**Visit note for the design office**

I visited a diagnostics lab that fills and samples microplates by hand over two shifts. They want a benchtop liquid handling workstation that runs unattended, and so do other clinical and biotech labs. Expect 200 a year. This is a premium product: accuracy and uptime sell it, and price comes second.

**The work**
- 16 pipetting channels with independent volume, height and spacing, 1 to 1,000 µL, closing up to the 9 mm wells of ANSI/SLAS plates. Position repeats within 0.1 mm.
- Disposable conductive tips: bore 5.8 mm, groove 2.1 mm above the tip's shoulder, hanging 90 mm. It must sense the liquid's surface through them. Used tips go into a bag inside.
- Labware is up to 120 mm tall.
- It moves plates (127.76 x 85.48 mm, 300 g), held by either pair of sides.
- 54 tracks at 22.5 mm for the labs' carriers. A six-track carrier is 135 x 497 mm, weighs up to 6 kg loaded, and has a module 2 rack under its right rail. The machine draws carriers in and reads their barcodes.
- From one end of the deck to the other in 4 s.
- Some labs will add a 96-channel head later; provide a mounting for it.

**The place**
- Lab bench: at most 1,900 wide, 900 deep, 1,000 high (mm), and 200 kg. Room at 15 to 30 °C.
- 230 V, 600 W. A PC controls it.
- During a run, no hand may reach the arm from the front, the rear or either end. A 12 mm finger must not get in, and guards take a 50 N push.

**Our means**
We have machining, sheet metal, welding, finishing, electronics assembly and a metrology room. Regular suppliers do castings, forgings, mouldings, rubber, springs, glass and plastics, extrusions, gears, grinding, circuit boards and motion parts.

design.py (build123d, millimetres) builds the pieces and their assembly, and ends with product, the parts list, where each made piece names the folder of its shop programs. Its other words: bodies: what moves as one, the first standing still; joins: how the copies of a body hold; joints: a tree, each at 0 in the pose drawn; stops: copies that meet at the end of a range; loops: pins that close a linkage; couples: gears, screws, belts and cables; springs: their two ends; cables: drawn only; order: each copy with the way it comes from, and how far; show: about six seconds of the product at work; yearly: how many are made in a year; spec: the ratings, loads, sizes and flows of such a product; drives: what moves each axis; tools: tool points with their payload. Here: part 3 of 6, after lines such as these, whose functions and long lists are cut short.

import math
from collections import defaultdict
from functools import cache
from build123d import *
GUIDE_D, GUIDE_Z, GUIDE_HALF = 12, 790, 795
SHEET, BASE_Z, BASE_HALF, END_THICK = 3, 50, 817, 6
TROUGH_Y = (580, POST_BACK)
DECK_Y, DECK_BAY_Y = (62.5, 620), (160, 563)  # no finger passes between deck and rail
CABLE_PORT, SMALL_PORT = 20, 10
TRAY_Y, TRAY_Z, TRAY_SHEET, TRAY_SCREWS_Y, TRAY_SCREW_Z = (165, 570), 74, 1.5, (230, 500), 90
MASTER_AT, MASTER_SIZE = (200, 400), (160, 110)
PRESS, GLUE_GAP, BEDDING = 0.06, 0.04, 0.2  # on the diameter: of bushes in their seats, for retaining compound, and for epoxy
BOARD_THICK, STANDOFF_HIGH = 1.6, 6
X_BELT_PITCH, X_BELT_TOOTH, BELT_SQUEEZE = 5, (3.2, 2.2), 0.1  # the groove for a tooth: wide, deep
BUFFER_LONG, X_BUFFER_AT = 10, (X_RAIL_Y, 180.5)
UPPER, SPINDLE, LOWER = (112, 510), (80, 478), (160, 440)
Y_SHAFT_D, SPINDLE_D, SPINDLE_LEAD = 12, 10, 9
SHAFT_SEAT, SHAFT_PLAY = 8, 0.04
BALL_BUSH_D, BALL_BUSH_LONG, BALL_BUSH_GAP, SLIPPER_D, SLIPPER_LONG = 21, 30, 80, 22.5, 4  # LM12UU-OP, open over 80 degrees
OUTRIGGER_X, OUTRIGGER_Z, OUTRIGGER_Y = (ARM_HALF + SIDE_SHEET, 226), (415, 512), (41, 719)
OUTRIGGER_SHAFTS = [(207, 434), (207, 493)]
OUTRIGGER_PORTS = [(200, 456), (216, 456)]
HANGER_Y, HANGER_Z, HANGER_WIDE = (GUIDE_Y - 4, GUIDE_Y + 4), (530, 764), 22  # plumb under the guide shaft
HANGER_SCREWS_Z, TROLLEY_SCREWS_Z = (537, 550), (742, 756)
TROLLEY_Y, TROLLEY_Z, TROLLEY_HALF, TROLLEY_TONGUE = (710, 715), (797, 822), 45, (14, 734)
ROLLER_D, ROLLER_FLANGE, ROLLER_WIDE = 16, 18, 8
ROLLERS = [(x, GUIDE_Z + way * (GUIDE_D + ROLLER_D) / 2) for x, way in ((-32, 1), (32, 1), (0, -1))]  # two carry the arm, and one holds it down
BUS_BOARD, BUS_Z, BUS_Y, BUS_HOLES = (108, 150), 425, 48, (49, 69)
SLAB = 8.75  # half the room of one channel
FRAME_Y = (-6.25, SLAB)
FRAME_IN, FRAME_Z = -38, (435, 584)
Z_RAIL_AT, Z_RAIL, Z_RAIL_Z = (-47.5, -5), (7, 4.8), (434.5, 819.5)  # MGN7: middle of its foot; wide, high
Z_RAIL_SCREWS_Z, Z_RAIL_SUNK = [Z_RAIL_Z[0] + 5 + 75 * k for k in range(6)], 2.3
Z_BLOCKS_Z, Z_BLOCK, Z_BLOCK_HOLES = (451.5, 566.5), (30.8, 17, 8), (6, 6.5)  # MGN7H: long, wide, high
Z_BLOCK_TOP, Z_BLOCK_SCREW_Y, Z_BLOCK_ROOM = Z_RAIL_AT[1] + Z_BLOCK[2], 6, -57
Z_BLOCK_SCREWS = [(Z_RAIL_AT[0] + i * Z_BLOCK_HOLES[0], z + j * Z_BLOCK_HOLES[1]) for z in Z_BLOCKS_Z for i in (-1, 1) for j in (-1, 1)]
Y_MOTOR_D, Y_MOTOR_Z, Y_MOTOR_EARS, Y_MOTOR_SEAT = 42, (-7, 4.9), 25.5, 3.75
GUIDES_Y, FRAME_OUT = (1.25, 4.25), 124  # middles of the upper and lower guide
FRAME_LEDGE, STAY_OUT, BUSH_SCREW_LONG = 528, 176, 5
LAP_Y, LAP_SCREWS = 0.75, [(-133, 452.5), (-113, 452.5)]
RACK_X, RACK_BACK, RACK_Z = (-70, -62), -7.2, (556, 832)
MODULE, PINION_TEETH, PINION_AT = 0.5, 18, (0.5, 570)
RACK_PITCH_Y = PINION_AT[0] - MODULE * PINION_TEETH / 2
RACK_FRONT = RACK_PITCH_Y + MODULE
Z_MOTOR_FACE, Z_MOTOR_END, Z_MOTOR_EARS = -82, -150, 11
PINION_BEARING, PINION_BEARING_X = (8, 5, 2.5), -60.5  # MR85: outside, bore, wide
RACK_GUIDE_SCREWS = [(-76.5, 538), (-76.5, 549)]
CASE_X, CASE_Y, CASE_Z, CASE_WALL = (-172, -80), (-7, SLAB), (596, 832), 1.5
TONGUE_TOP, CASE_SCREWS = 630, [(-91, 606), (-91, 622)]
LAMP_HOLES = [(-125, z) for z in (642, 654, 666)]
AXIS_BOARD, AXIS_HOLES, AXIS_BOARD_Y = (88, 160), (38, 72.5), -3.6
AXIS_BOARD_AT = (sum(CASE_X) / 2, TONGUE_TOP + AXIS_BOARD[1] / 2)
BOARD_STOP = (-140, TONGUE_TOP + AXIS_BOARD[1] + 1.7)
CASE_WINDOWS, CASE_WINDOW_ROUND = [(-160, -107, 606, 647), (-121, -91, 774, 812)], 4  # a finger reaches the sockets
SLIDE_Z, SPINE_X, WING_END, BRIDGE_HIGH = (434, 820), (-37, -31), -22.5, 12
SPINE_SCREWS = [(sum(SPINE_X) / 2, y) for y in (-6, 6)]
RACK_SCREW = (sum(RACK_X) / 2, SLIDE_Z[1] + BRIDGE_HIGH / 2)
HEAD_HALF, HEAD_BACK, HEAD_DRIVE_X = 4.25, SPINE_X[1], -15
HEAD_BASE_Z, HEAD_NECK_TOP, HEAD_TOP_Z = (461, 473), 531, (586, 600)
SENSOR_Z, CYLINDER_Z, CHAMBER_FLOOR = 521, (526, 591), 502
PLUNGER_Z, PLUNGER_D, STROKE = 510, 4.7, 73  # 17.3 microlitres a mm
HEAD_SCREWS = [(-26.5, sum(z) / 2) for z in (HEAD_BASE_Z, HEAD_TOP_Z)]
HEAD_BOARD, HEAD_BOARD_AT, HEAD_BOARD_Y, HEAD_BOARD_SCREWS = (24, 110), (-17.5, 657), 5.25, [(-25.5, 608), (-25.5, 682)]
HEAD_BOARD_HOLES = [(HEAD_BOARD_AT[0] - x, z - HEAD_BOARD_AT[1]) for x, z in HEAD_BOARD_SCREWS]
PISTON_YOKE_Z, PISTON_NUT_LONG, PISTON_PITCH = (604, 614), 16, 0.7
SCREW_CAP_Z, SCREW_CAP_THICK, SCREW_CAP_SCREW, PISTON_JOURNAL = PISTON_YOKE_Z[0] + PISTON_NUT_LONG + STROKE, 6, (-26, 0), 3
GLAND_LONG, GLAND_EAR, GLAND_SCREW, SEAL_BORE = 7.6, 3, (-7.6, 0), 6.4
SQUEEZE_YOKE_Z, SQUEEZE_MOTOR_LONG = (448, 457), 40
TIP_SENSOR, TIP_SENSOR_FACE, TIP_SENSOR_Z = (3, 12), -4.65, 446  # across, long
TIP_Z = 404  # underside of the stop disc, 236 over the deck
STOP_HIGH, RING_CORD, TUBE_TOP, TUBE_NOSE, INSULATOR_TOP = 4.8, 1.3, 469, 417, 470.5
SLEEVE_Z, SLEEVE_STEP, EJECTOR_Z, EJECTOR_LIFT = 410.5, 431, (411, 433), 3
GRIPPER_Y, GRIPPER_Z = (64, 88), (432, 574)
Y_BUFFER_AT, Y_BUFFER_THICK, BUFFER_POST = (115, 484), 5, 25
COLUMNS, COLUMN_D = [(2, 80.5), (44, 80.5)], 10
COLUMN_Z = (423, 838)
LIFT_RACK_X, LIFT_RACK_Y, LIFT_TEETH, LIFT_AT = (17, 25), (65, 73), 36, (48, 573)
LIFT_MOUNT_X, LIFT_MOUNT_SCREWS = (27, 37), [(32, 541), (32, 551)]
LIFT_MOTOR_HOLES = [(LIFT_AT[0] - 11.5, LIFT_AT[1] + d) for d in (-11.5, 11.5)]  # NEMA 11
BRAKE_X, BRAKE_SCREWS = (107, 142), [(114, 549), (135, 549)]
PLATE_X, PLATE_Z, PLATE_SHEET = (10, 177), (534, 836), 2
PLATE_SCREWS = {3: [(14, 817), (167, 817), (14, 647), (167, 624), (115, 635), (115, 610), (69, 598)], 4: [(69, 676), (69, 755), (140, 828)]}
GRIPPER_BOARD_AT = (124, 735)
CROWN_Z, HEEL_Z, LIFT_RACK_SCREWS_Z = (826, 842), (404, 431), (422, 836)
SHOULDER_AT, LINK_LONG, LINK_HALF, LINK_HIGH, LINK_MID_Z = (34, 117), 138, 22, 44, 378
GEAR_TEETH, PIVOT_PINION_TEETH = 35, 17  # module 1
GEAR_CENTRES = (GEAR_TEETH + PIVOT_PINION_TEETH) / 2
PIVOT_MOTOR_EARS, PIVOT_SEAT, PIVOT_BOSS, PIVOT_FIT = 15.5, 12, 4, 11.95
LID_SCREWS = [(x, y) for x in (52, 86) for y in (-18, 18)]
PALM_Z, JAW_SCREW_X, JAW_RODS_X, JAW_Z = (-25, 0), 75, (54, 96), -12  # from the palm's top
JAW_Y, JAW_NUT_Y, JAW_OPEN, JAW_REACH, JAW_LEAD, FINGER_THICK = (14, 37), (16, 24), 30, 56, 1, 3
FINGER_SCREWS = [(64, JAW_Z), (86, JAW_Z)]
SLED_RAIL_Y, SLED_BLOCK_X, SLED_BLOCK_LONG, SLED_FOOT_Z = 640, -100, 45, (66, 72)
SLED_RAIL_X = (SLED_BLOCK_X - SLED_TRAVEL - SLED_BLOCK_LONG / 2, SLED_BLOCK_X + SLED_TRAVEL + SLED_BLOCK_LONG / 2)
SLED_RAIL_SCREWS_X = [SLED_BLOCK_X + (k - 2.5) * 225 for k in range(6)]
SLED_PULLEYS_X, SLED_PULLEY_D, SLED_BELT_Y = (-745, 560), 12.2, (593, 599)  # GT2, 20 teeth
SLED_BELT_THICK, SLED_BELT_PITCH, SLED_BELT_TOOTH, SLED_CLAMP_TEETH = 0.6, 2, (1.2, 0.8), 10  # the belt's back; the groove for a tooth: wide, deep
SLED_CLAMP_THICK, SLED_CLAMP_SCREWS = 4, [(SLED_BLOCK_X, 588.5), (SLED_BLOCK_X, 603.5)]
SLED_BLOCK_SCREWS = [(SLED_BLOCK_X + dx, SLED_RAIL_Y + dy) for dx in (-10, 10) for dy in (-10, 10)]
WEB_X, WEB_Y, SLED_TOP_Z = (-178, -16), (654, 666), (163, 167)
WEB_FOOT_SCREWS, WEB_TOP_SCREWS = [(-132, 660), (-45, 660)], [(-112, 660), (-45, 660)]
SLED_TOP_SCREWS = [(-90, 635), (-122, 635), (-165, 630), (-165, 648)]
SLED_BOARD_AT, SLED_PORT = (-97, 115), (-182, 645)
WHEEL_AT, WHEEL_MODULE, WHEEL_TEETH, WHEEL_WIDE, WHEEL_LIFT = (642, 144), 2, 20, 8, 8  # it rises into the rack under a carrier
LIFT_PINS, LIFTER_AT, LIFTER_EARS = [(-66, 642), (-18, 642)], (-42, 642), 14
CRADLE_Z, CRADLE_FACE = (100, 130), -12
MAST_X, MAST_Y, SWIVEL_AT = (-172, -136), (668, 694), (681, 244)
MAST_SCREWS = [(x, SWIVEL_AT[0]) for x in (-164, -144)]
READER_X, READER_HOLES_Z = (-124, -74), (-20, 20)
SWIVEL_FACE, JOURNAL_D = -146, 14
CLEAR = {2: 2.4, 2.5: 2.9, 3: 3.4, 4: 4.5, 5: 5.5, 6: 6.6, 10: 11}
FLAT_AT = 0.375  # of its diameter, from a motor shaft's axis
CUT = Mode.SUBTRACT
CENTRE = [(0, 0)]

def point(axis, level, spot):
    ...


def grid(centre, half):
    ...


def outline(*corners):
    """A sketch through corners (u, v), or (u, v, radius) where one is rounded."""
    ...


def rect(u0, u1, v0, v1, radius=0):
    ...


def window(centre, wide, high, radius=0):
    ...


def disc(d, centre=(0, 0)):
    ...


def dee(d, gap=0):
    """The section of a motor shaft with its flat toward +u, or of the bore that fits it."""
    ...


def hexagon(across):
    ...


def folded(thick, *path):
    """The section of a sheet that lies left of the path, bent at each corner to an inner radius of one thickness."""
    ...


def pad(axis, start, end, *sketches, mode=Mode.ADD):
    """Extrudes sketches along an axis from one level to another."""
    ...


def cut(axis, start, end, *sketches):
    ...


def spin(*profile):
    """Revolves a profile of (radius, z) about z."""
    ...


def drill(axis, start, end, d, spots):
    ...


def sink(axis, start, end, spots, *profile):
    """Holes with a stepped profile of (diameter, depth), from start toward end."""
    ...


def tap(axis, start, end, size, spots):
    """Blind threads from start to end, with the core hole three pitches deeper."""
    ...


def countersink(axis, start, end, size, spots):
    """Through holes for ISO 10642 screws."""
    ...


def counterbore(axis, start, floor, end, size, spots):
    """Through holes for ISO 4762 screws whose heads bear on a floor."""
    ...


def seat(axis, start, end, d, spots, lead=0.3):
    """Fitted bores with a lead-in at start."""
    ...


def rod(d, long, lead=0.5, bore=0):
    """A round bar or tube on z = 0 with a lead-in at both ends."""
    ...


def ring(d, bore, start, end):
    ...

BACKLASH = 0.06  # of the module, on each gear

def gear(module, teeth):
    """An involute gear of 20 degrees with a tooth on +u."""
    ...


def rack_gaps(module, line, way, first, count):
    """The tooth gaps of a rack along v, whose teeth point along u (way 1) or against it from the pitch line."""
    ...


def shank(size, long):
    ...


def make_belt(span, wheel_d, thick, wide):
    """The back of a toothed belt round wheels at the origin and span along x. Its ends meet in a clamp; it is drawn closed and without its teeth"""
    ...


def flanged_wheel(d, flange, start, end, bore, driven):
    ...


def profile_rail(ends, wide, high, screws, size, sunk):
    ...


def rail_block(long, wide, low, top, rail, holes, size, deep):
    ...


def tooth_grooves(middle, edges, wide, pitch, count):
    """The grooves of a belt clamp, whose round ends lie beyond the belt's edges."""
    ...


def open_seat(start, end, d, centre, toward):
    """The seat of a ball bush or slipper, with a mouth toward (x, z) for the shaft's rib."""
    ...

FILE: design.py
@cache
def make_outrigger_end():
    with BuildPart() as part:
        pad("y", 0, 4, outline((OUTRIGGER_X[0] + 0.5, OUTRIGGER_Z[0], 1), (OUTRIGGER_X[1], OUTRIGGER_Z[0], 3), (OUTRIGGER_X[1], 528, 3), (212, 528, 3), (204, OUTRIGGER_Z[1], 2), (OUTRIGGER_X[0] + 0.5, OUTRIGGER_Z[1], 1)))
        drill("y", 0, 4, CLEAR[6], OUTRIGGER_SHAFTS)
        drill("y", 0, 4, CLEAR[4], OUTRIGGER_PORTS)
    return part.part


@cache
def make_outrigger_shaft():
    long = OUTRIGGER_Y[1] - OUTRIGGER_Y[0]
    with BuildPart() as part:
        rod(12, long)
        tap("z", 0, 12, 6, CENTRE)
        tap("z", long, long - 12, 6, CENTRE)
    return part.part


@cache
def make_hanger():
    """It is pulled or pushed along its axis only, and bends to take up what rail and guide shaft are out of parallel."""
    with BuildPart() as part:
        pad("z", *HANGER_Z, rect(-HANGER_WIDE / 2, HANGER_WIDE / 2, *HANGER_Y))
        countersink("y", *HANGER_Y[::-1], 5, [(0, z) for z in HANGER_SCREWS_Z])
        drill("y", *HANGER_Y, 5, [(0, z) for z in TROLLEY_SCREWS_Z])
    return part.part


@cache
def make_trolley():
    (back, front), (low, top), (tongue, foot) = TROLLEY_Y, TROLLEY_Z, TROLLEY_TONGUE
    half = [(tongue, foot, 3), (tongue, low, 6), (TROLLEY_HALF, low, 3), (TROLLEY_HALF, top, 3)]
    with BuildPart() as part:
        pad("y", back, front, outline(*half, *[(-c[0], *c[1:]) for c in half[::-1]]))
        pad("y", front, HANGER_Y[0], outline((-tongue, foot, 3), (tongue, foot, 3), (tongue, HANGER_Z[1]), (-tongue, HANGER_Z[1])), *[disc(10, c) for c in ROLLERS])
        drill("y", back, HANGER_Y[0], 5, ROLLERS)
        counterbore("y", back, front, HANGER_Y[0], 5, [(0, z) for z in TROLLEY_SCREWS_Z])
    return part.part


@cache
def make_roller():
    """The grooved outer ring of a track roller."""
    groove = GUIDE_D / 2 + 0.1
    with BuildPart() as part:
        ring(ROLLER_FLANGE, 10.1, 0.3, ROLLER_WIDE - 0.3)
        with Locations((0, 0, ROLLER_WIDE / 2)):
            Torus(ROLLER_D / 2 + groove, groove, mode=CUT)
    return part.part


@cache
def make_roller_stud():
    with BuildPart() as part:
        spin((0, ROLLER_WIDE), (5, ROLLER_WIDE), (5, 0), (2.5, 0), *shank(5, 8))
        cut("z", ROLLER_WIDE, ROLLER_WIDE - 3, hexagon(3))
    return part.part


def bare_board(size, holes):
    pad("z", 0, BOARD_THICK, window((0, 0), *size, 1))
    drill("z", 0, BOARD_THICK, 3.2, holes)


@cache
def make_bus_board():
    with BuildPart() as part:
        bare_board(BUS_BOARD, grid((0, 0), BUS_HOLES))
    return part.part


# ---------------------------------------------------------------- Channel: Y carriage and Z drive
def y_motor_screws(side):
    return [(side * SPINDLE[0], SPINDLE[1] + dz) for dz in (-Y_MOTOR_EARS, Y_MOTOR_EARS)]


Z_MOTOR_SCREWS = [(PINION_AT[0], PINION_AT[1] + dz) for dz in (-Z_MOTOR_EARS, Z_MOTOR_EARS)]
UPPER_BUSH_SCREW, LOWER_BUSH_SCREW = (-UPPER[0], GUIDES_Y[0]), (GUIDES_Y[1], LOWER[1])


@cache
def make_channel_frame(guide_d):
    back, front = FRAME_Y
    low, top = FRAME_Z
    spindle, (outside, _, wide) = (-SPINDLE[0], SPINDLE[1]), PINION_BEARING
    mouth, floor, through = (x - Z_MOTOR_FACE for x in (PINION_BEARING_X - 0.5, PINION_BEARING_X + wide, Z_BLOCK_ROOM + 1))
    bore = outside + GLUE_GAP / 2
    with BuildPart() as part:
        pad("y", back, front, outline(
            (FRAME_IN, low), (FRAME_IN, top), (-73, top, 3), (-73, 593), (-85, 593, 3), (-85, TONGUE_TOP, 1), (-106, TONGUE_TOP, 1), (-106, 587, 1), (Z_MOTOR_FACE, 587, 2),
            (Z_MOTOR_FACE, FRAME_LEDGE, 5), (-FRAME_OUT, FRAME_LEDGE, 6), (-FRAME_OUT, 459, 3), (-140, 459, 3), (-140, 445, 2), (-58, 445, 3), (-58, low, 1)))
        cut("y", back, Z_BLOCK_TOP, rect(Z_BLOCK_ROOM, FRAME_IN, low, top))
        cut("y", back, RACK_FRONT + 0.5, rect(RACK_X[0] - 1, RACK_X[1] + 1, low, top))
        cut("y", back, CASE_Y[0] + CASE_WALL, rect(-110, -80, CASE_Z[0] - 1, TONGUE_TOP))  # tongue
        cut("y", front, CASE_Y[1] - CASE_WALL - 0.25, rect(-110, -80, CASE_Z[0] - 1, TONGUE_TOP))
        cut("y", front, LAP_Y, rect(-150, -103, 435, 459.5, 3))
        cut("y", front, Y_MOTOR_SEAT, window(spindle, 9, 2 * Y_MOTOR_EARS + 9, 4.5))
        seat("y", front, back, Y_MOTOR_D + 0.2, [spindle])
        open_seat(front, back, guide_d, (-UPPER[0], UPPER[1]), (-1, 0))
        drill("y", back, front, 3, y_motor_screws(-1) + RACK_GUIDE_SCREWS + CASE_SCREWS)
        drill("y", back, front, CLEAR[3], LAP_SCREWS)
        counterbore("y", front, Z_BLOCK_SCREW_Y, Z_BLOCK_TOP, 2, Z_BLOCK_SCREWS)
        sink("x", Z_MOTOR_FACE, Z_BLOCK_ROOM, [PINION_AT], (11.6, 0), (11, 0.3), (11, mouth), (bore + 0.6, mouth), (bore, mouth + 0.3), (bore, floor), (7, floor), (7, through))
        tap("x", Z_MOTOR_FACE, Z_MOTOR_FACE + 5, 2, Z_MOTOR_SCREWS)
        if guide_d == BALL_BUSH_D:
            drill("z", UPPER[1], FRAME_LEDGE, 3, [UPPER_BUSH_SCREW])
    return part.part


@cache
def make_channel_stay(guide_d):
    """Reaches out to the lower shaft."""
    with BuildPart() as part:
        pad("y", LAP_Y, SLAB, outline((-STAY_OUT, 424, 14), (-STAY_OUT, 454, 4), (-148, 454, 4), (-142, 459, 6), (-104, 459, 3), (-104, 444, 2), (-70, 444, 2), (-70, 405, 2), (-132, 405, 2), (-132, 424, 5)))
        drill("y", LAP_Y, SLAB, 30, [(-101, 424.5)])
        open_seat(SLAB, LAP_Y, guide_d, (-LOWER[0], LOWER[1]), (0, 1))
        drill("y", LAP_Y, SLAB, 3, LAP_SCREWS)
        if guide_d == BALL_BUSH_D:
            drill("x", -STAY_OUT, -LOWER[0], 3, [LOWER_BUSH_SCREW])
    return part.part


@cache
def make_y_motor():
    """Hollow-shaft stepper; z = 0 is the face of its ears, which lie along y."""
    with BuildPart() as part:
        ring(Y_MOTOR_D, 20.1, *Y_MOTOR_Z)
        pad("z", 0, 2, window((0, 0), 8, 2 * Y_MOTOR_EARS + 8, 4))
        drill("z", 0, 2, 20.1, CENTRE)
        drill("z", 0, 2, CLEAR[3], [(0, -Y_MOTOR_EARS), (0, Y_MOTOR_EARS)])
    return part.part


@cache
def make_y_nut():
    with BuildPart() as part:
        ring(20, SPINDLE_D, *Y_MOTOR_Z)
    return part.part


@cache
def make_z_motor():
    """z = 0 is its face, and its ears lie along y."""
    long = Z_MOTOR_FACE - Z_MOTOR_END
    with BuildPart() as part:
        spin((0, -long - 5), (4, -long - 5), (4, -long), (8, -long), (8, 0), (5.5, 0), (5.5, 3), (1.55, 3), (1.55, -10), (0, -10))
        pad("z", -2, 0, outline((-3, -14, 2), (3, -14, 2), (3, -6), (-3, -6)), outline((-3, 14, 2), (3, 14, 2), (3, 6), (-3, 6)))
        drill("z", -2, 0, CLEAR[2], [(0, -Z_MOTOR_EARS), (0, Z_MOTOR_EARS)])
    return part.part


@cache
def make_shaft(d, start, end, flat=0):
    """The output of a bought motor, with a flat of some length at its end."""
    with BuildPart() as part:
        spin((0, start), (d / 2, start), (d / 2, end - 0.3), (d / 2 - 0.3, end), (0, end))
        if flat:
            cut("z", end - flat, end, rect(FLAT_AT * d, d, -d, d))
    return part.part


@cache
def make_z_brake():
    with BuildPart() as part:
        pad("z", -13, 0, window((0, 0), 16, 42, 8))
        drill("z", 0, -5, 8, CENTRE)
        drill("z", 0, -13, 4.5, [(0, -Z_MOTOR_EARS), (0, Z_MOTOR_EARS)])  # for the key
    return part.part


@cache
def make_z_pinion(teeth=True):
    """Its hub runs in a ball bearing, so that the gearhead's shaft bears little but torque."""
    wide, end = RACK_X[1] - RACK_X[0], PINION_BEARING_X + PINION_BEARING[2] - RACK_X[0]
    hub = (PINION_BEARING[1] - GLUE_GAP / 2) / 2
    with BuildPart() as part:
        pad("z", 0, wide, gear(MODULE, PINION_TEETH) if teeth else disc(MODULE * (PINION_TEETH + 2)))
        spin((0, wide), (hub, wide), (hub, end - 0.3), (hub - 0.3, end), (0, end))
        if teeth:
            cut("z", 0, end, dee(3, GLUE_GAP))
    return part.part


Z_RACK_GAPS = (PINION_AT[1] - 6 * math.pi * MODULE, 162)  # first gap, count


@cache
def make_z_rack():
    with BuildPart() as part:
        pad("z", *RACK_Z, rect(*RACK_X, RACK_BACK, RACK_FRONT))
        cut("x", *RACK_X, *rack_gaps(MODULE, RACK_PITCH_Y, 1, *Z_RACK_GAPS))
        drill("y", RACK_BACK, RACK_FRONT, 3, [RACK_SCREW])
    return part.part


@cache
def make_rack_guide():
    step = RACK_X[0] - 1
    with BuildPart() as part:
        pad("z", 532, FRAME_Z[1], outline((Z_MOTOR_FACE, -SLAB), (RACK_X[1] + 1, -SLAB), (RACK_X[1] + 1, RACK_BACK - 0.05), (step, RACK_BACK - 0.05), (step, FRAME_Y[0]), (Z_MOTOR_FACE, FRAME_Y[0])))
        countersink("y", -SLAB, FRAME_Y[0], 3, RACK_GUIDE_SCREWS)
    return part.part


@cache
def make_board_case(windows=True):
    """A flat extruded tube with card slots."""
    left, right, back, front = CASE_X[0] + CASE_WALL, CASE_X[1] - CASE_WALL, CASE_Y[0] + CASE_WALL, CASE_Y[1] - CASE_WALL
    under, over = AXIS_BOARD_Y - 0.1, AXIS_BOARD_Y + BOARD_THICK + 0.1
    groove = lambda x, way: [(x + 2 * way, back), (x + 2 * way, under), (x, under), (x, over), (x + 2 * way, over), (x + 2 * way, over + CASE_WALL), (x, over + CASE_WALL), (x, front)]
    with BuildPart() as part:
        pad("z", *CASE_Z, rect(*CASE_X, *CASE_Y, 1))
        cut("z", *CASE_Z, outline(*groove(left, 1), *groove(right, -1)[::-1]))
        drill("y", CASE_Y[0], back, CLEAR[3], CASE_SCREWS)
        drill("y", *CASE_Y, 3, [BOARD_STOP])
        drill("y", *CASE_Y, 4.5, LAMP_HOLES)
        if windows:
            cut("y", front, CASE_Y[1], *[rect(*edges, CASE_WINDOW_ROUND) for edges in CASE_WINDOWS])
    return part.part


@cache
def make_axis_board():
    with BuildPart() as part:
        bare_board(AXIS_BOARD, grid((0, 0), AXIS_HOLES))
    return part.part


# ---------------------------------------------------------------- Channel: Z slide and pipetting head
@cache
def make_slide():
    """Its flange carries the rail. The head lies in the corner of spine and wing, and comes off toward the front."""
    (outer, inner), (middle, bed) = SPINE_X, Z_RAIL_AT
    edge = middle - Z_RAIL[0] / 2 - 1
    with BuildPart() as part:
        pad("z", *SLIDE_Z, outline((-60, -SLAB), (WING_END, -SLAB), (WING_END, -HEAD_HALF), (inner, -HEAD_HALF), (inner, SLAB), (outer, SLAB), (outer, bed, 1), (edge, bed), (edge, -SLAB + 2, 1), (-60, -SLAB + 2)))
        countersink("y", -SLAB, -HEAD_HALF, 3, HEAD_SCREWS)
        drill("y", -SLAB, bed, 2, [(middle, z) for z in Z_RAIL_SCREWS_Z])
        tap("z", SLIDE_Z[0], SLIDE_Z[0] + 9, 3, SPINE_SCREWS)
        tap("z", SLIDE_Z[1], SLIDE_Z[1] - 9, 3, SPINE_SCREWS)
    return part.part


@cache
def make_z_rail():
    with BuildPart() as part:
        profile_rail(Z_RAIL_Z, *Z_RAIL, Z_RAIL_SCREWS_Z, 2, Z_RAIL_SUNK)
    return part.part


@cache
def make_z_block():
    long, wide, high = Z_BLOCK
    with BuildPart() as part:
        rail_block(long, wide, 1.5, high, Z_RAIL, Z_BLOCK_HOLES[::-1], 2, 2.5)
    return part.part


@cache
def make_slide_foot():
    """The slide's upper stop."""
    top = SLIDE_Z[0]
    with BuildPart() as part:
        pad("z", top - BRIDGE_HIGH, top, rect(-55, SPINE_X[1], -SLAB, SLAB, 1))
        drill("z", top - BRIDGE_HIGH, top, CLEAR[3], SPINE_SCREWS)
    return part.part


@cache
def make_slide_bridge():
    low, lip = SLIDE_Z[1], RACK_FRONT + 8.5
    with BuildPart() as part:
        pad("z", low, low + BRIDGE_HIGH, outline((SPINE_X[1], -SLAB, 1), (SPINE_X[1], SLAB, 1), (-58, SLAB, 1), (-58, lip, 2), (RACK_X[0], lip), (RACK_X[0], RACK_FRONT), (-58, RACK_FRONT, 2), (-58, -SLAB, 1)))
        drill("z", low, low + BRIDGE_HIGH, CLEAR[3], SPINE_SCREWS)
        drill("y", RACK_FRONT, lip, CLEAR[3], [RACK_SCREW])
    return part.part


@cache
def make_head_base():
    """Takes the pipette tube, the cylinder, the sensor and the squeeze drive.."""
    low, top = HEAD_BASE_Z
    socket, chamber = HEAD_NECK_TOP - CYLINDER_Z[0], HEAD_NECK_TOP - CHAMBER_FLOOR
    with BuildPart() as part:
        pad("y", -HEAD_HALF, HEAD_HALF, outline((HEAD_BACK, low), (HEAD_HALF, low), (HEAD_HALF, HEAD_NECK_TOP), (-6, HEAD_NECK_TOP), (-6, top, 2), (HEAD_BACK, top)))
        drill("z", low, INSULATOR_TOP, 6.1, CENTRE)
        drill("z", INSULATOR_TOP, CHAMBER_FLOOR, 3.5, CENTRE)
        sink("z", HEAD_NECK_TOP, CHAMBER_FLOOR, CENTRE, (6.05, 0), (6.05, socket), (5, socket), (5, chamber))
        drill("z", low, top, 6, [(HEAD_DRIVE_X, 0)])
        drill("x", -6, 0, 3, [(0, SENSOR_Z)])
        drill("y", -HEAD_HALF, HEAD_HALF, 3, HEAD_SCREWS[:1])
    return part.part


@cache
def make_insulator():
    """Parts the pipette tube from the frame, so that the tip's capacitance can be read.."""
    long, deep = INSULATOR_TOP - HEAD_BASE_Z[0], TUBE_TOP - HEAD_BASE_Z[0]
    with BuildPart() as part:
        spin((2.05, 0), (2.7, 0), (3, 0.3), (3, long), (1, long), (1, deep), (2.05, deep))
    return part.part


@cache
def make_head_top():
    """Takes the cylinder's mouth, the seal and the piston motor. Its upright carries the screw's cap, and on two lands the head board.."""
    low, top = HEAD_TOP_Z
    edge = -21.5
    with BuildPart() as part:
        pad("y", -HEAD_HALF, HEAD_HALF, outline((HEAD_BACK, low), (HEAD_HALF, low), (HEAD_HALF, top), (edge, top, 2), (edge, SCREW_CAP_Z), (HEAD_BACK, SCREW_CAP_Z)))
        pad("y", HEAD_HALF, HEAD_BOARD_Y, *[rect(HEAD_BACK, edge, z - 4, z + 4) for _, z in HEAD_BOARD_SCREWS])
        drill("z", low, top, 6.05, CENTRE)
        seat("z", top, CYLINDER_Z[1], SEAL_BORE, CENTRE, 0.2)
        drill("z", low, top, 6, [(HEAD_DRIVE_X, 0)])
        drill("y", -HEAD_HALF, HEAD_BOARD_Y, 3, HEAD_BOARD_SCREWS + HEAD_SCREWS[1:])
        tap("z", top, top - 6, 3, [GLAND_SCREW])
        tap("z", SCREW_CAP_Z, SCREW_CAP_Z - 7, 3, [SCREW_CAP_SCREW])
    return part.part


@cache
def make_screw_cap():
    """The upper bearing of the piston's screw, and the piston's stop.."""
    with BuildPart() as part:
        pad("z", 0, SCREW_CAP_THICK, rect(HEAD_BACK, HEAD_DRIVE_X + 4, -HEAD_HALF, HEAD_HALF, 1))
        seat("z", 0, SCREW_CAP_THICK, PISTON_JOURNAL + 0.05, [(HEAD_DRIVE_X, 0)])
        drill("z", 0, SCREW_CAP_THICK, CLEAR[3], [SCREW_CAP_SCREW])
    return part.part


@cache
def make_cylinder():
    with BuildPart() as part:
        ring(6, 5, 0, CYLINDER_Z[1] - CYLINDER_Z[0])
    return part.part


@cache
def make_gland():
    """Guides the plunger. One screw holds it, so that the seal under it can be changed.."""
    boss = (SEAL_BORE - 0.05) / 2
    with BuildPart() as part:
        pad("z", 0, GLAND_EAR, rect(GLAND_SCREW[0] - 4, 4, -4, 4, 2))
        pad("z", -GLAND_LONG, 0, disc(2 * boss))
        seat("z", GLAND_EAR, -GLAND_LONG, PLUNGER_D + 0.05, CENTRE)
        countersink("z", GLAND_EAR, 0, 3, [GLAND_SCREW])
    return part.part


@cache
def make_plunger():
    with BuildPart() as part:
        rod(PLUNGER_D, PISTON_YOKE_Z[1] - PLUNGER_Z)
    return part.part


@cache
def make_piston_yoke():
    high = PISTON_YOKE_Z[1] - PISTON_YOKE_Z[0]
    with BuildPart() as part:
        pad("z", 0, high, rect(HEAD_DRIVE_X - 4.5, 4, -4, 4, 2))
        seat("z", 0, high, PLUNGER_D - 0.025, CENTRE)
        seat("z", 0, high, 6 + GLUE_GAP, [(HEAD_DRIVE_X, 0)])
    return part.part


@cache
def make_piston_nut():
    """A spring in its collar spreads its two halves on the screw."""
    high = PISTON_YOKE_Z[1] - PISTON_YOKE_Z[0]
    with BuildPart() as part:
        spin((2, 0), (3, 0), (3, high), (4, high), (4, PISTON_NUT_LONG), (2, PISTON_NUT_LONG))
    return part.part


PISTON_THREAD = SCREW_CAP_Z - 0.5 - HEAD_TOP_Z[0]


@cache
def make_piston_screw():
    journal, end = PISTON_JOURNAL / 2, SCREW_CAP_Z + SCREW_CAP_THICK - HEAD_TOP_Z[0]
    with BuildPart() as part:
        spin((0, -14), (2, -14), (2, PISTON_THREAD), (journal, PISTON_THREAD), (journal, end - 0.3), (journal - 0.3, end), (0, end))
    return part.part


@cache
def make_nose_motor(long, bore):
    """A 13 mm motor with a threaded nose M6 x 0.5 on z = 0."""
    with BuildPart() as part:
        spin((0, -long), (6.5, -long), (6.5, 0), (3, 0), (3, 6), (bore / 2, 6), (bore / 2, -14), (0, -14))
    return part.part


@cache
def make_pressure_sensor():
    with BuildPart() as part:
        spin((0, -13), (4, -13), (4, 0), (1.5, 0), (1.5, 3.5), (0.5, 3.5), (0.5, -2), (0, -2))
    return part.part


@cache
def make_head_board():
    with BuildPart() as part:
        bare_board(HEAD_BOARD, HEAD_BOARD_HOLES)
    return part.part


TUBE_END, TUBE_THREAD, TUBE_BORE, TUBE_RELIEF, DISC_SLOT = 0.6, 3.8, 1.2, 2, (1, 0.5)


@cache
def make_pipette_tube(relief=True):
    """The stop disc is screwed home against its shoulder, which fixes the tip's height."""
    nose, top = TUBE_NOSE - TIP_Z, TUBE_TOP - TIP_Z
    with BuildPart() as part:
        spin((TUBE_BORE / 2, TUBE_END), (1, TUBE_END), (1.25, TUBE_END + 0.25), (1.25, STOP_HIGH), (1.5, STOP_HIGH), (1.5, nose), (2, nose), (2, top - 0.3), (1.7, top), (TUBE_BORE / 2, top))
        if relief:
            cut("z", TUBE_THREAD, STOP_HIGH, disc(3) - disc(TUBE_RELIEF))
    return part.part


@cache
def make_stop_disc(slotted=True):
    with BuildPart() as part:
        spin((1.25, 0), (2, 0), (2.3, 0.3), (2.3, 3.2), (2.85, 3.2), (2.85, STOP_HIGH), (1.25, STOP_HIGH))
        if slotted:
            cut("z", 0, DISC_SLOT[1], window((0, 0), DISC_SLOT[0], 6))  # for a screwdriver
    return part.part


@cache
def make_squeeze_sleeve():
    low, step, top, seat_z = SLEEVE_Z - TIP_Z, SLEEVE_STEP - TIP_Z, SQUEEZE_YOKE_Z[1] - TIP_Z, TUBE_NOSE - TIP_Z - 0.5
    with BuildPart() as part:
        spin((1.55, low), (1.9, low), (2.7, low + 0.3), (2.7, low + 5), (3.5, low + 5), (3.5, step), (3, step), (3, top - 0.3), (2.7, top), (2.05, top), (2.05, seat_z), (1.55, seat_z))
    return part.part


@cache
def make_ejector():
    """Its cup holds the spring, and its rim stops on the squeeze yoke."""
    low, floor, step, rim = (z - TIP_Z for z in (*EJECTOR_Z, SLEEVE_STEP, SQUEEZE_YOKE_Z[0] - EJECTOR_LIFT))
    with BuildPart() as part:
        spin((3.55, low), (4.25, low), (4.25, rim), (3.85, rim), (3.85, floor), (3.05, floor), (3.05, step), (3.55, step))
    return part.part


EJECTOR_SPRING = (7.4, 0.5, SQUEEZE_YOKE_Z[0] - EJECTOR_Z[1])  # outside, wire, fitted length


@cache
def make_ejector_spring():
    d, wire, long = EJECTOR_SPRING
    with BuildPart() as part:
        ring(d, d - 2 * wire, 0, long)
    return part.part


@cache
def make_squeeze_yoke():
    """Of plastic, since the sleeve touches the insulated tube. Its lug holds the sensor that sees the ejector lifted by a tip."""
    high, eye = SQUEEZE_YOKE_Z[1] - SQUEEZE_YOKE_Z[0], TIP_SENSOR_Z - SQUEEZE_YOKE_Z[0]
    lug = (-12, -5)
    with BuildPart() as part:
        pad("z", 0, high, rect(HEAD_DRIVE_X - 4, HEAD_HALF, -HEAD_HALF, HEAD_HALF, 2))
        pad("z", eye - 3, 0, rect(*lug, -HEAD_HALF, HEAD_HALF))
        seat("z", 0, high, 6.05, CENTRE)
        drill("z", 0, high, 3, [(HEAD_DRIVE_X, 0)])
        drill("x", *lug, TIP_SENSOR[0] + 0.05, [(0, eye)])
    return part.part


# ---------------------------------------------------------------- Plate gripper
GRIPPER_MOTOR_SEAT, COLUMN_LUG = GRIPPER_Y[1] - 5, 14
LIFT_RACK_MID = sum(LIFT_RACK_X) / 2


@cache
def make_gripper_carriage():
    back, front = GRIPPER_Y
    low, top = GRIPPER_Z
    with BuildPart() as part:
        pad("y", back, front, outline(
            (-8, low, 2), (54, low, 2), (58, 444, 5), (140, 444, 5), (146, 425, 8), (176, 425, 15), (176, 454, 4), (148, 454, 4), (142, 461, 4),
            (FRAME_OUT, 461, 4), (FRAME_OUT, 528, 4), (146, 528, 3), (146, 556, 3), (56, 556, 5), (56, top, 2), (-8, top, 2),
            (-8, top - COLUMN_LUG), (10, top - COLUMN_LUG, 5), (10, low + COLUMN_LUG, 5), (-8, low + COLUMN_LUG)))
        cut("y", back, front, rect(37, 51, low + COLUMN_LUG, top - COLUMN_LUG, 5))
        cut("y", back, LIFT_RACK_Y[1] + 0.1, rect(LIFT_RACK_X[0] - 0.5, LIFT_RACK_X[1] + 0.5, low, top))
        cut("y", front, GRIPPER_MOTOR_SEAT, window(SPINDLE, 9, 2 * Y_MOTOR_EARS + 9, 4.5))
        seat("y", front, back, Y_MOTOR_D + 0.2, [SPINDLE])
        open_seat(front, back, BALL_BUSH_D, UPPER, (1, 0))
        open_seat(front, back, BALL_BUSH_D, LOWER, (0, 1))
        tap("y", front, front - 8, 4, [Y_BUFFER_AT])
        tap("y", GRIPPER_MOTOR_SEAT, GRIPPER_MOTOR_SEAT - 7, 3, y_motor_screws(1))
        tap("y", back, back + 10, 4, LIFT_MOUNT_SCREWS + BRAKE_SCREWS)
        seat("z", low, low + COLUMN_LUG + 5, COLUMN_D + 2, COLUMNS)
        seat("z", top, top - COLUMN_LUG - 5, COLUMN_D + 2, COLUMNS)
    return part.part


PLATE_BACK, PLATE_PORT = GRIPPER_Y[0] - PLATE_SHEET, (92, 606)


@cache
def make_gripper_plate():
    left, right = PLATE_X
    through = ("y", PLATE_BACK, GRIPPER_Y[0])
    with BuildPart() as part:
        pad("z", *PLATE_Z, folded(PLATE_SHEET, (left, PLATE_BACK), (right, PLATE_BACK), (right, GRIPPER_Y[1])))
        cut("y", PLATE_BACK, GRIPPER_Y[1], rect(150, right, PLATE_Z[0], 590))
        cut(*through, rect(LIFT_RACK_X[0] - 2, LIFT_RACK_X[1] + 2, LIFT_AT[1] - 16, LIFT_AT[1] + 16, 2))
        drill(*through, CLEAR[4], LIFT_MOUNT_SCREWS + BRAKE_SCREWS)
        drill(*through, 4.2, grid(GRIPPER_BOARD_AT, AXIS_HOLES))
        drill(*through, 10, [PLATE_PORT])
        drill(*through, 5, grid((80, 712), (50, 46)))
        for size, spots in PLATE_SCREWS.items():
            drill(*through, size, spots)
    return part.part


@cache
def make_lift_mount():
    left, right = LIFT_MOUNT_X
    with BuildPart() as part:
        pad("x", left, right, rect(PLATE_BACK - 31, PLATE_BACK, 535, 590, 1))
        seat("x", right, left, 22.1, [LIFT_AT])
        sink("x", left, right, LIFT_MOTOR_HOLES, (5, 0), (5, 3), (CLEAR[2.5], 3), (CLEAR[2.5], right - left))
        drill("y", PLATE_BACK - 31, PLATE_BACK, CLEAR[4], LIFT_MOUNT_SCREWS)
    return part.part


@cache
def make_lift_motor():
    """NEMA 11; z = 0 is its face."""
    with BuildPart() as part:
        pad("z", -44, 0, window((0, 0), 27.6, 27.6, 2))
        pad("z", 0, 2, disc(22))
        drill("z", -44, 2, 6.05, CENTRE)
        drill("z", 0, -6, 2.5, [(-11.5, -11.5), (-11.5, 11.5)])
    return part.part


@cache
def make_lift_brake():
    with BuildPart() as part:
        pad("x", *BRAKE_X, disc(24, LIFT_AT), rect(PLATE_BACK - 5, PLATE_BACK, 543, LIFT_AT[1]))
        drill("x", BRAKE_X[0], BRAKE_X[0] + 25, 6.05, [LIFT_AT])
        drill("y", PLATE_BACK - 5, PLATE_BACK, CLEAR[4], BRAKE_SCREWS)
    return part.part


@cache
def make_lift_pinion():
    wide = LIFT_RACK_X[1] - LIFT_RACK_X[0]
    with BuildPart() as part:
        pad("z", 0, wide, gear(1, LIFT_TEETH))
        cut("z", 0, wide, dee(6, GLUE_GAP))
    return part.part


LIFT_RACK_GAPS = (LIFT_AT[1] - 4 * math.pi, 87)


@cache
def make_lift_rack():
    with BuildPart() as part:
        pad("z", LIFT_RACK_SCREWS_Z[0] - 6, CROWN_Z[1], rect(*LIFT_RACK_X, *LIFT_RACK_Y))
        cut("x", *LIFT_RACK_X, *rack_gaps(1, LIFT_RACK_Y[0] + 1, -1, *LIFT_RACK_GAPS))
        drill("y", *LIFT_RACK_Y, 4, [(LIFT_RACK_MID, z) for z in LIFT_RACK_SCREWS_Z])
    return part.part


@cache
def make_column():
    long = COLUMN_Z[1] - COLUMN_Z[0]
    with BuildPart() as part:
        rod(COLUMN_D - SHAFT_PLAY, long)
        tap("z", 0, 10, 5, CENTRE)
        tap("z", long, long - 10, 5, CENTRE)
    return part.part


def rack_screw_hole(z):
    sink("y", GRIPPER_Y[1], LIFT_RACK_Y[1], [(LIFT_RACK_MID, z)], (8, 0), (8, 4.5), (CLEAR[4], 4.5), (CLEAR[4], GRIPPER_Y[1] - LIFT_RACK_Y[1]))


@cache
def make_crown():
    with BuildPart() as part:
        pad("z", *CROWN_Z, rect(-8, 54, LIFT_RACK_Y[1], GRIPPER_Y[1], 2))
        seat("z", CROWN_Z[0], COLUMN_Z[1], COLUMN_D, COLUMNS)
        drill("z", *CROWN_Z, CLEAR[5], COLUMNS)
        rack_screw_hole(LIFT_RACK_SCREWS_Z[1])
    return part.part

@cache
def make_heel():
    """Joins the columns' feet and carries the shoulder pivot."""
    low, top = HEEL_Z
    back, front, (x, y) = LIFT_RACK_Y[1], GRIPPER_Y[1], SHOULDER_AT
    with BuildPart() as part:
        pad("z", low, top, outline((-8, back, 2), (54, back, 2), (54, front), (x + 14, front, 6), (x + 14, y + 14, 14), (x - 14, y + 14, 14), (x - 14, front, 6), (-8, front, 2)))
        cut("z", low + PIVOT_SEAT, top, rect(-8, 54, front, y + 20))
        pad("z", low - PIVOT_BOSS, low, disc(14.8, SHOULDER_AT))
        seat("z", low + PIVOT_SEAT, low - PIVOT_BOSS, PIVOT_FIT, [SHOULDER_AT])
        seat("z", top, COLUMN_Z[0], COLUMN_D, COLUMNS)
        sink("z", low, top, COLUMNS, (9.5, 0), (9.5, 11), (CLEAR[5], 11), (CLEAR[5], top - low))
        rack_screw_hole(LIFT_RACK_SCREWS_Z[0])
    return part.part


LINK_TOP, LINK_WEB, BEARING_WIDE, GEAR_Z = LINK_HIGH / 2, 2, 5, (-9, -4)
LID_SHEET = 1.5


@cache
def make_link():
    with BuildPart() as part:
        pad("z", -LINK_TOP, LINK_TOP, rect(-LINK_HALF, LINK_LONG + LINK_HALF, -LINK_HALF, LINK_HALF, LINK_HALF))
        for way, along in ((1, lambda x: x), (-1, lambda x: LINK_LONG - x)):
            half = [(13, 19.5, 6), (44, 19.5, 4), (44, 13.5, 2), (94, 13.5, 2), (94, 19.5, 4), (LINK_LONG + 19.5, 19.5, 19.5)]
            cut("z", way * LINK_WEB, way * LINK_TOP, outline(*[(along(x), y, r) for x, y, r in half], *[(along(x), -y, r) for x, y, r in half[::-1]]))
            pivot, motor = [(along(0), 0)], along(GEAR_CENTRES)
            seat("z", way * LINK_TOP, way * (LINK_TOP - BEARING_WIDE), 20.98, pivot)
            seat("z", -way * LINK_WEB, way * (BEARING_WIDE - LINK_WEB), 20.98, pivot)
            drill("z", -way * LINK_WEB, way * LINK_TOP, 18.5, pivot)
            drill("z", -LINK_WEB, LINK_WEB, 8, [(motor, 0)])
            drill("z", -LINK_WEB, LINK_WEB, 3, [(motor, y) for y in (-PIVOT_MOTOR_EARS, PIVOT_MOTOR_EARS)])
            tap("z", way * LINK_TOP, way * (LINK_TOP - 6.5), 3, LID_SCREWS)
        drill("z", -LINK_WEB, LINK_WEB, 16, [(LINK_LONG / 2, 0)])
    return part.part


@cache
def make_link_lid():
    with BuildPart() as part:
        pad("z", 0, LID_SHEET, outline((11.5, -LINK_HALF, 2), (LINK_LONG + LINK_HALF, -LINK_HALF, LINK_HALF), (LINK_LONG + LINK_HALF, LINK_HALF, LINK_HALF), (11.5, LINK_HALF, 2)))
        drill("z", 0, LID_SHEET, CLEAR[3], LID_SCREWS)
    return part.part


PIVOT_HEAD = LINK_TOP + PIVOT_BOSS + PIVOT_SEAT
PIVOT_END = GEAR_Z[0] - 7


@cache
def make_pivot():
    with BuildPart() as part:
        spin((3.5, PIVOT_END), (5.3, PIVOT_END), (6, PIVOT_END + 0.7), (6, PIVOT_HEAD), (8, PIVOT_HEAD), (8, PIVOT_HEAD + 2), (3.5, PIVOT_HEAD + 2))
    return part.part


@cache
def make_pivot_spacer():
    with BuildPart() as part:
        ring(14.5, 12.5, BEARING_WIDE - LINK_WEB, LINK_TOP - BEARING_WIDE)
    return part.part


@cache
def make_pivot_gear(teeth=True):
    with BuildPart() as part:
        pad("z", *GEAR_Z, gear(1, GEAR_TEETH) if teeth else disc(GEAR_TEETH + 2))
        pad("z", GEAR_Z[1], -LINK_WEB, disc(14.8))
        seat("z", GEAR_Z[0], -LINK_WEB, PIVOT_FIT, CENTRE)
    return part.part


@cache
def make_pivot_pinion():
    """Two halves, sprung against each other until they fill the gear's gaps."""
    middle, twist = sum(GEAR_Z) / 2, math.degrees(2 * BACKLASH / PIVOT_PINION_TEETH)
    with BuildPart() as part:
        for way, end in zip((-1, 1), GEAR_Z):
            pad("z", middle, end, Rot(0, 0, way * twist) * gear(1, PIVOT_PINION_TEETH))
        cut("z", *GEAR_Z, dee(4, GLUE_GAP))
    return part.part


@cache
def make_pivot_motor():
    """z = 0 is its face, and its ears lie along y."""
    with BuildPart() as part:
        spin((0, -19), (12.5, -19), (12.5, 0), (4, 0), (4, 3), (2.03, 3), (2.03, -10), (0, -10))
        pad("z", -1.5, 0, *[rect(-3.5, 3.5, way * 11, way * (PIVOT_MOTOR_EARS + 3), 2) for way in (-1, 1)])
        drill("z", -1.5, 0, CLEAR[3], [(0, -PIVOT_MOTOR_EARS), (0, PIVOT_MOTOR_EARS)])
    return part.part


PALM_HALF = 12


@cache
def make_palm():
    """Counts x from the wrist and z from its top."""
    low, end = PALM_Z[0], JAW_RODS_X[1] + 8
    with BuildPart() as part:
        pad("z", *PALM_Z, outline((-17, -17, 17), (24, -17, 10), (36, -PALM_HALF, 10), (end, -PALM_HALF, 2), (end, PALM_HALF, 2), (36, PALM_HALF, 10), (24, 17, 10), (-17, 17, 17)))
        pad("z", 0, PIVOT_BOSS, disc(14.8))
        drill("z", low, -PIVOT_SEAT, 19, CENTRE)
        seat("z", -PIVOT_SEAT, PIVOT_BOSS, PIVOT_FIT, CENTRE)
        cut("z", low, low + 6, rect(0, JAW_SCREW_X, -3.5, 3.5, 3.5))  # cable way
        seat("y", PALM_HALF, -PALM_HALF, 20 + GLUE_GAP, [(JAW_SCREW_X, JAW_Z)])
        seat("y", PALM_HALF, -PALM_HALF, 6 + GLUE_GAP, [(x, JAW_Z) for x in JAW_RODS_X])
    return part.part


@cache
def make_jaw():
    """Counts z from the screw's axis, so that it serves on both sides."""
    with BuildPart() as part:
        pad("y", *JAW_Y, rect(JAW_RODS_X[0] - 8, JAW_RODS_X[1] + 8, -10, 10, 2))
        seat("y", JAW_Y[1], JAW_NUT_Y[0], 10, [(JAW_SCREW_X, 0)])  # the nut grips against its floor
        drill("y", JAW_Y[0], JAW_NUT_Y[0], 6.5, [(JAW_SCREW_X, 0)])
        seat("y", JAW_Y[1], JAW_Y[0], 6.05, [(x, 0) for x in JAW_RODS_X])
        tap("y", JAW_Y[1], JAW_Y[1] - 8.5, 3, [(x, 0) for x, _ in FINGER_SCREWS])
    return part.part


@cache
def make_finger():
    tip = LINK_LONG + 34
    with BuildPart() as part:
        pad("y", 0, FINGER_THICK, outline((58.5, -2, 2), (106, -2, 4), (124, -26, 6), (tip, -26, 3), (tip, -38, 3), (100, -38, 6), (84, -22, 6), (58.5, -22, 2)))
        drill("y", 0, FINGER_THICK, CLEAR[3], FINGER_SCREWS)
        drill("y", 0, FINGER_THICK, 9, [(JAW_SCREW_X, JAW_Z)])
        drill("y", 0, FINGER_THICK, 7, [(JAW_RODS_X[1], JAW_Z)])
    return part.part


@cache
def make_pin(d, long):
    with BuildPart() as part:
        rod(d, long, d / 10)
    return part.part


@cache
def make_pad(d, high):
    """A self-adhesive rubber foot."""
    with BuildPart() as part:
        pad("z", -high, 0, disc(d))
    return part.part


@cache
def make_sled_rail():
    with BuildPart() as part:
        profile_rail(SLED_RAIL_X, 12, 8, SLED_RAIL_SCREWS_X, 3, 4.5)
    return part.part


@cache
def make_sled_block():
    with BuildPart() as part:
        rail_block(SLED_BLOCK_LONG, 27, 3, 13, (12, 8), (10, 10), 3, 4.5)
    return part.part


@cache
def make_buffer():
    with BuildPart() as part:
        spin((0, BUFFER_LONG), (5, BUFFER_LONG), (5, 0), (2, 0), (2, -6), (0, -6))
    return part.part


@cache
def make_sled_motor():
    """NEMA 17; z = 0 is its face."""
    with BuildPart() as part:
        pad("z", -40, 0, window((0, 0), 42, 42, 4))
        pad("z", 0, 2, disc(22))
        drill("z", -20, 2, 5.05, CENTRE)
        drill("z", 0, -5, 3, grid((0, 0), (15.5, 15.5)))
    return part.part


@cache
def make_sled_pulley(bore, driven):
    with BuildPart() as part:
        flanged_wheel(SLED_PULLEY_D, 16, -1.5, SLED_BELT_Y[1] - SLED_BELT_Y[0] + 1.5, bore, driven)
    return part.part


IDLER_SLEEVE = SLED_BELT_Y[1] + 3 - TROUGH_Y[0] - SHEET


@cache
def make_sled_belt():
    return make_belt(SLED_PULLEYS_X[1] - SLED_PULLEYS_X[0], SLED_PULLEY_D, SLED_BELT_THICK, SLED_BELT_Y[1] - SLED_BELT_Y[0])


LIFTER_SCREWS = [(LIFTER_AT[0] + dx, LIFTER_AT[1]) for dx in (-LIFTER_EARS, LIFTER_EARS)]


@cache
def make_sled_foot():
    low, top = SLED_FOOT_Z
    left, right = SLED_BLOCK_X - 12, SLED_BLOCK_X + 12
    with BuildPart() as part:
        pad("z", low, top, outline((-140, 624, 2), (left, 624, 4), (left, 584.5, 2), (right, 584.5, 2), (right, 624, 4), (-10, 624, 2), (-10, WEB_Y[1], 2), (-140, WEB_Y[1], 2)))
        countersink("z", top, low, 3, SLED_BLOCK_SCREWS)
        countersink("z", low, top, 4, WEB_FOOT_SCREWS)
        drill("z", low, top, 3, SLED_CLAMP_SCREWS + LIFTER_SCREWS)
        seat("z", top, low, 5.98, LIFT_PINS)
    return part.part


@cache
def make_sled_clamp():
    """z = 0 is its underside."""
    ends, root = (SLED_BLOCK_X - 12, SLED_BLOCK_X + 12), SLED_BELT_THICK - BELT_SQUEEZE
    with BuildPart() as part:
        pad("x", *ends, rect(584.5, 607.5, 0, SLED_CLAMP_THICK))
        cut("x", *ends, rect(SLED_BELT_Y[0] - 1.5, SLED_BELT_Y[1] + 1.5, 0, root))
        cut("z", root, root + SLED_BELT_TOOTH[1], *tooth_grooves(SLED_BLOCK_X, SLED_BELT_Y, SLED_BELT_TOOTH[0], SLED_BELT_PITCH, SLED_CLAMP_TEETH))
        drill("z", 0, SLED_CLAMP_THICK, CLEAR[3], SLED_CLAMP_SCREWS)
    return part.part


SLED_BOARD_SCREWS = grid(SLED_BOARD_AT, AXIS_HOLES[::-1])


@cache
def make_sled_web():
    low, top = SLED_FOOT_Z[1], SLED_TOP_Z[0]
    with BuildPart() as part:
        pad("y", *WEB_Y, rect(*WEB_X, low, top, 1))
        cut("y", *WEB_Y, rect(WEB_X[0] + 18, WEB_X[1] - 18, low + 18, top - 18, 8))
        drill("y", *WEB_Y, 3, SLED_BOARD_SCREWS)
        tap("z", low, low + 10, 4, WEB_FOOT_SCREWS)
        tap("z", top, top - 10, 4, WEB_TOP_SCREWS)
    return part.part


@cache
def make_sled_top():
    back, front, notch = DECK_Y[1] + 2, MAST_Y[1], WHEEL_AT[0] + 22
    with BuildPart() as part:
        pad("z", *SLED_TOP_Z, outline((-192, back, 3), (-14, back, 1), (-14, notch, 2), (6, notch, 2), (6, back, 1), (45, back, 3), (45, front, 3), (-192, front, 3)))
        countersink("z", *SLED_TOP_Z[::-1], 4, WEB_TOP_SCREWS)
        countersink("z", *SLED_TOP_Z, 4, MAST_SCREWS)
        drill("z", *SLED_TOP_Z, SMALL_PORT, [SLED_PORT])
        drill("z", *SLED_TOP_Z, 3, SLED_TOP_SCREWS)
    return part.part


@cache
def make_lifter():
    with BuildPart() as part:
        spin((0, 0), (10, 0), (10, 27), (2.03, 27), (2.03, 4), (0, 4))
        pad("z", 0, 2, window((0, 0), 2 * LIFTER_EARS + 7, 7, 3.5))
        drill("z", 0, 2, CLEAR[3], [(-LIFTER_EARS, 0), (LIFTER_EARS, 0)])
    return part.part


WHEEL_MOTOR_SCREWS = [(WHEEL_AT[0], WHEEL_AT[1] + dz) for dz in (-8.5, 8.5)]


@cache
def make_cradle():
    low, top = CRADLE_Z
    face, crest = CRADLE_FACE, WHEEL_AT[1] + 12
    with BuildPart() as part:
        pad("y", WHEEL_AT[0] - 11, WHEEL_AT[0] + 11, outline((-73, low), (face + 4, low), (face + 4, crest), (face, crest), (face, top, 2.5), (-73, top)))
        seat("z", low, top, 6.05, LIFT_PINS)
        tap("z", low, low + 10, 4, [LIFTER_AT])
        drill("x", face, face + 4, 10, [WHEEL_AT])
        drill("x", face, face + 4, CLEAR[2], WHEEL_MOTOR_SCREWS)
    return part.part


@cache
def make_wheel_motor():
    with BuildPart() as part:
        spin((0, -56), (11, -56), (11, 0), (5, 0), (5, 2), (2.03, 2), (2.03, -12), (0, -12))
        drill("z", 0, -5, 2, [(0, -8.5), (0, 8.5)])
    return part.part


@cache
def make_wheel():
    with BuildPart() as part:
        pad("z", -WHEEL_WIDE / 2, WHEEL_WIDE / 2, gear(WHEEL_MODULE, WHEEL_TEETH))
        cut("z", -WHEEL_WIDE / 2, WHEEL_WIDE / 2, dee(4, GLUE_GAP))
    return part.part


MAST_SET_SCREW = ((MAST_X[0] + SWIVEL_FACE) / 2, SWIVEL_AT[1])


@cache
def make_mast():
    back, front = MAST_Y
    radius = (front - back) / 2
    with BuildPart() as part:
        pad("x", *MAST_X, outline((back, SLED_TOP_Z[1]), (front, SLED_TOP_Z[1]), (front, 272, radius - 5), (back, 272, radius - 5)))
        seat("x", *MAST_X, 16.02, [SWIVEL_AT])
        drill("y", front, SWIVEL_AT[0], 4, [MAST_SET_SCREW])
        tap("z", SLED_TOP_Z[1], SLED_TOP_Z[1] + 10, 4, MAST_SCREWS)
    return part.part


@cache
def make_swivel_motor():
    with BuildPart() as part:
        spin((0, MAST_X[0] - SWIVEL_FACE), (8, MAST_X[0] - SWIVEL_FACE), (8, 0), (1.53, 0), (1.53, -10), (0, -10))
    return part.part


@cache
def make_reader_holder(bore=True):
    """Counts from the swivel's axis; the reader's face is x = 0. Its journal runs in the mast, and spares the motor's shaft a knock."""
    end = SWIVEL_FACE + 0.5 - READER_X[0]
    with BuildPart() as part:
        pad("x", -10, 0, window((0, 0), 24, 54, 3))
        pad("x", end, -10, disc(JOURNAL_D - SHAFT_PLAY))
        drill("x", 0, -12, 6.5, CENTRE)
        if bore:
            cut("x", end, -12, dee(3, GLUE_GAP))
        sink("x", -10, 0, [(0, z) for z in READER_HOLES_Z], (6, 0), (6, 3.5), (CLEAR[3], 3.5), (CLEAR[3], 10))
    return part.part


@cache
def make_reader():
    long = READER_X[1] - READER_X[0]
    with BuildPart() as part:
        pad("y", -14, 14, outline((0, -34, 2), (long, -34, 2), (long, 34, 2), (8, 34, 2), (0, 27, 2)))
        cut("x", long, long - 1, window((0, 6), 20, 44, 2))  # window
        drill("x", 0, 6, 3, [(0, z) for z in READER_HOLES_Z])
    return part.part


# ---------------------------------------------------------------- Assembly
PLACES, BODIES = defaultdict(list), defaultdict(list)
JOINS, JOINTS, COUPLES, DRIVES, STOPS, LOOPS, SPRINGS, TOOLS, CABLES = ([] for _ in range(9))
UP, DOWN, REAR, FRONT, LEFT, RIGHT = (0, 0, 1), (0, 0, -1), (0, -1, 0), (0, 1, 0), (-1, 0, 0), (1, 0, 0)
HERE = Location()


def upright(level, spot, along=LEFT):
    """The place of a board whose parts face the operator."""
    return Plane(point("y", level, spot), x_dir=along, z_dir=FRONT).location


MASTER_PLACE, BUS_PLACE = Pos(*MASTER_AT, TRAY_Z + STANDOFF_HIGH), upright(BUS_Y, (0, BUS_Z))
CHANNEL_BOARD_PLACE, HEAD_BOARD_PLACE = upright(AXIS_BOARD_Y, AXIS_BOARD_AT), upright(HEAD_BOARD_Y, HEAD_BOARD_AT)
GRIPPER_BOARD_PLACE, SLED_BOARD_PLACE = upright(PLATE_BACK + STANDOFF_HIGH, GRIPPER_BOARD_AT), upright(WEB_Y[1] + 3, SLED_BOARD_AT, UP)


def rounded(vector):
    return [round(v, 4) + 0.0 for v in vector]
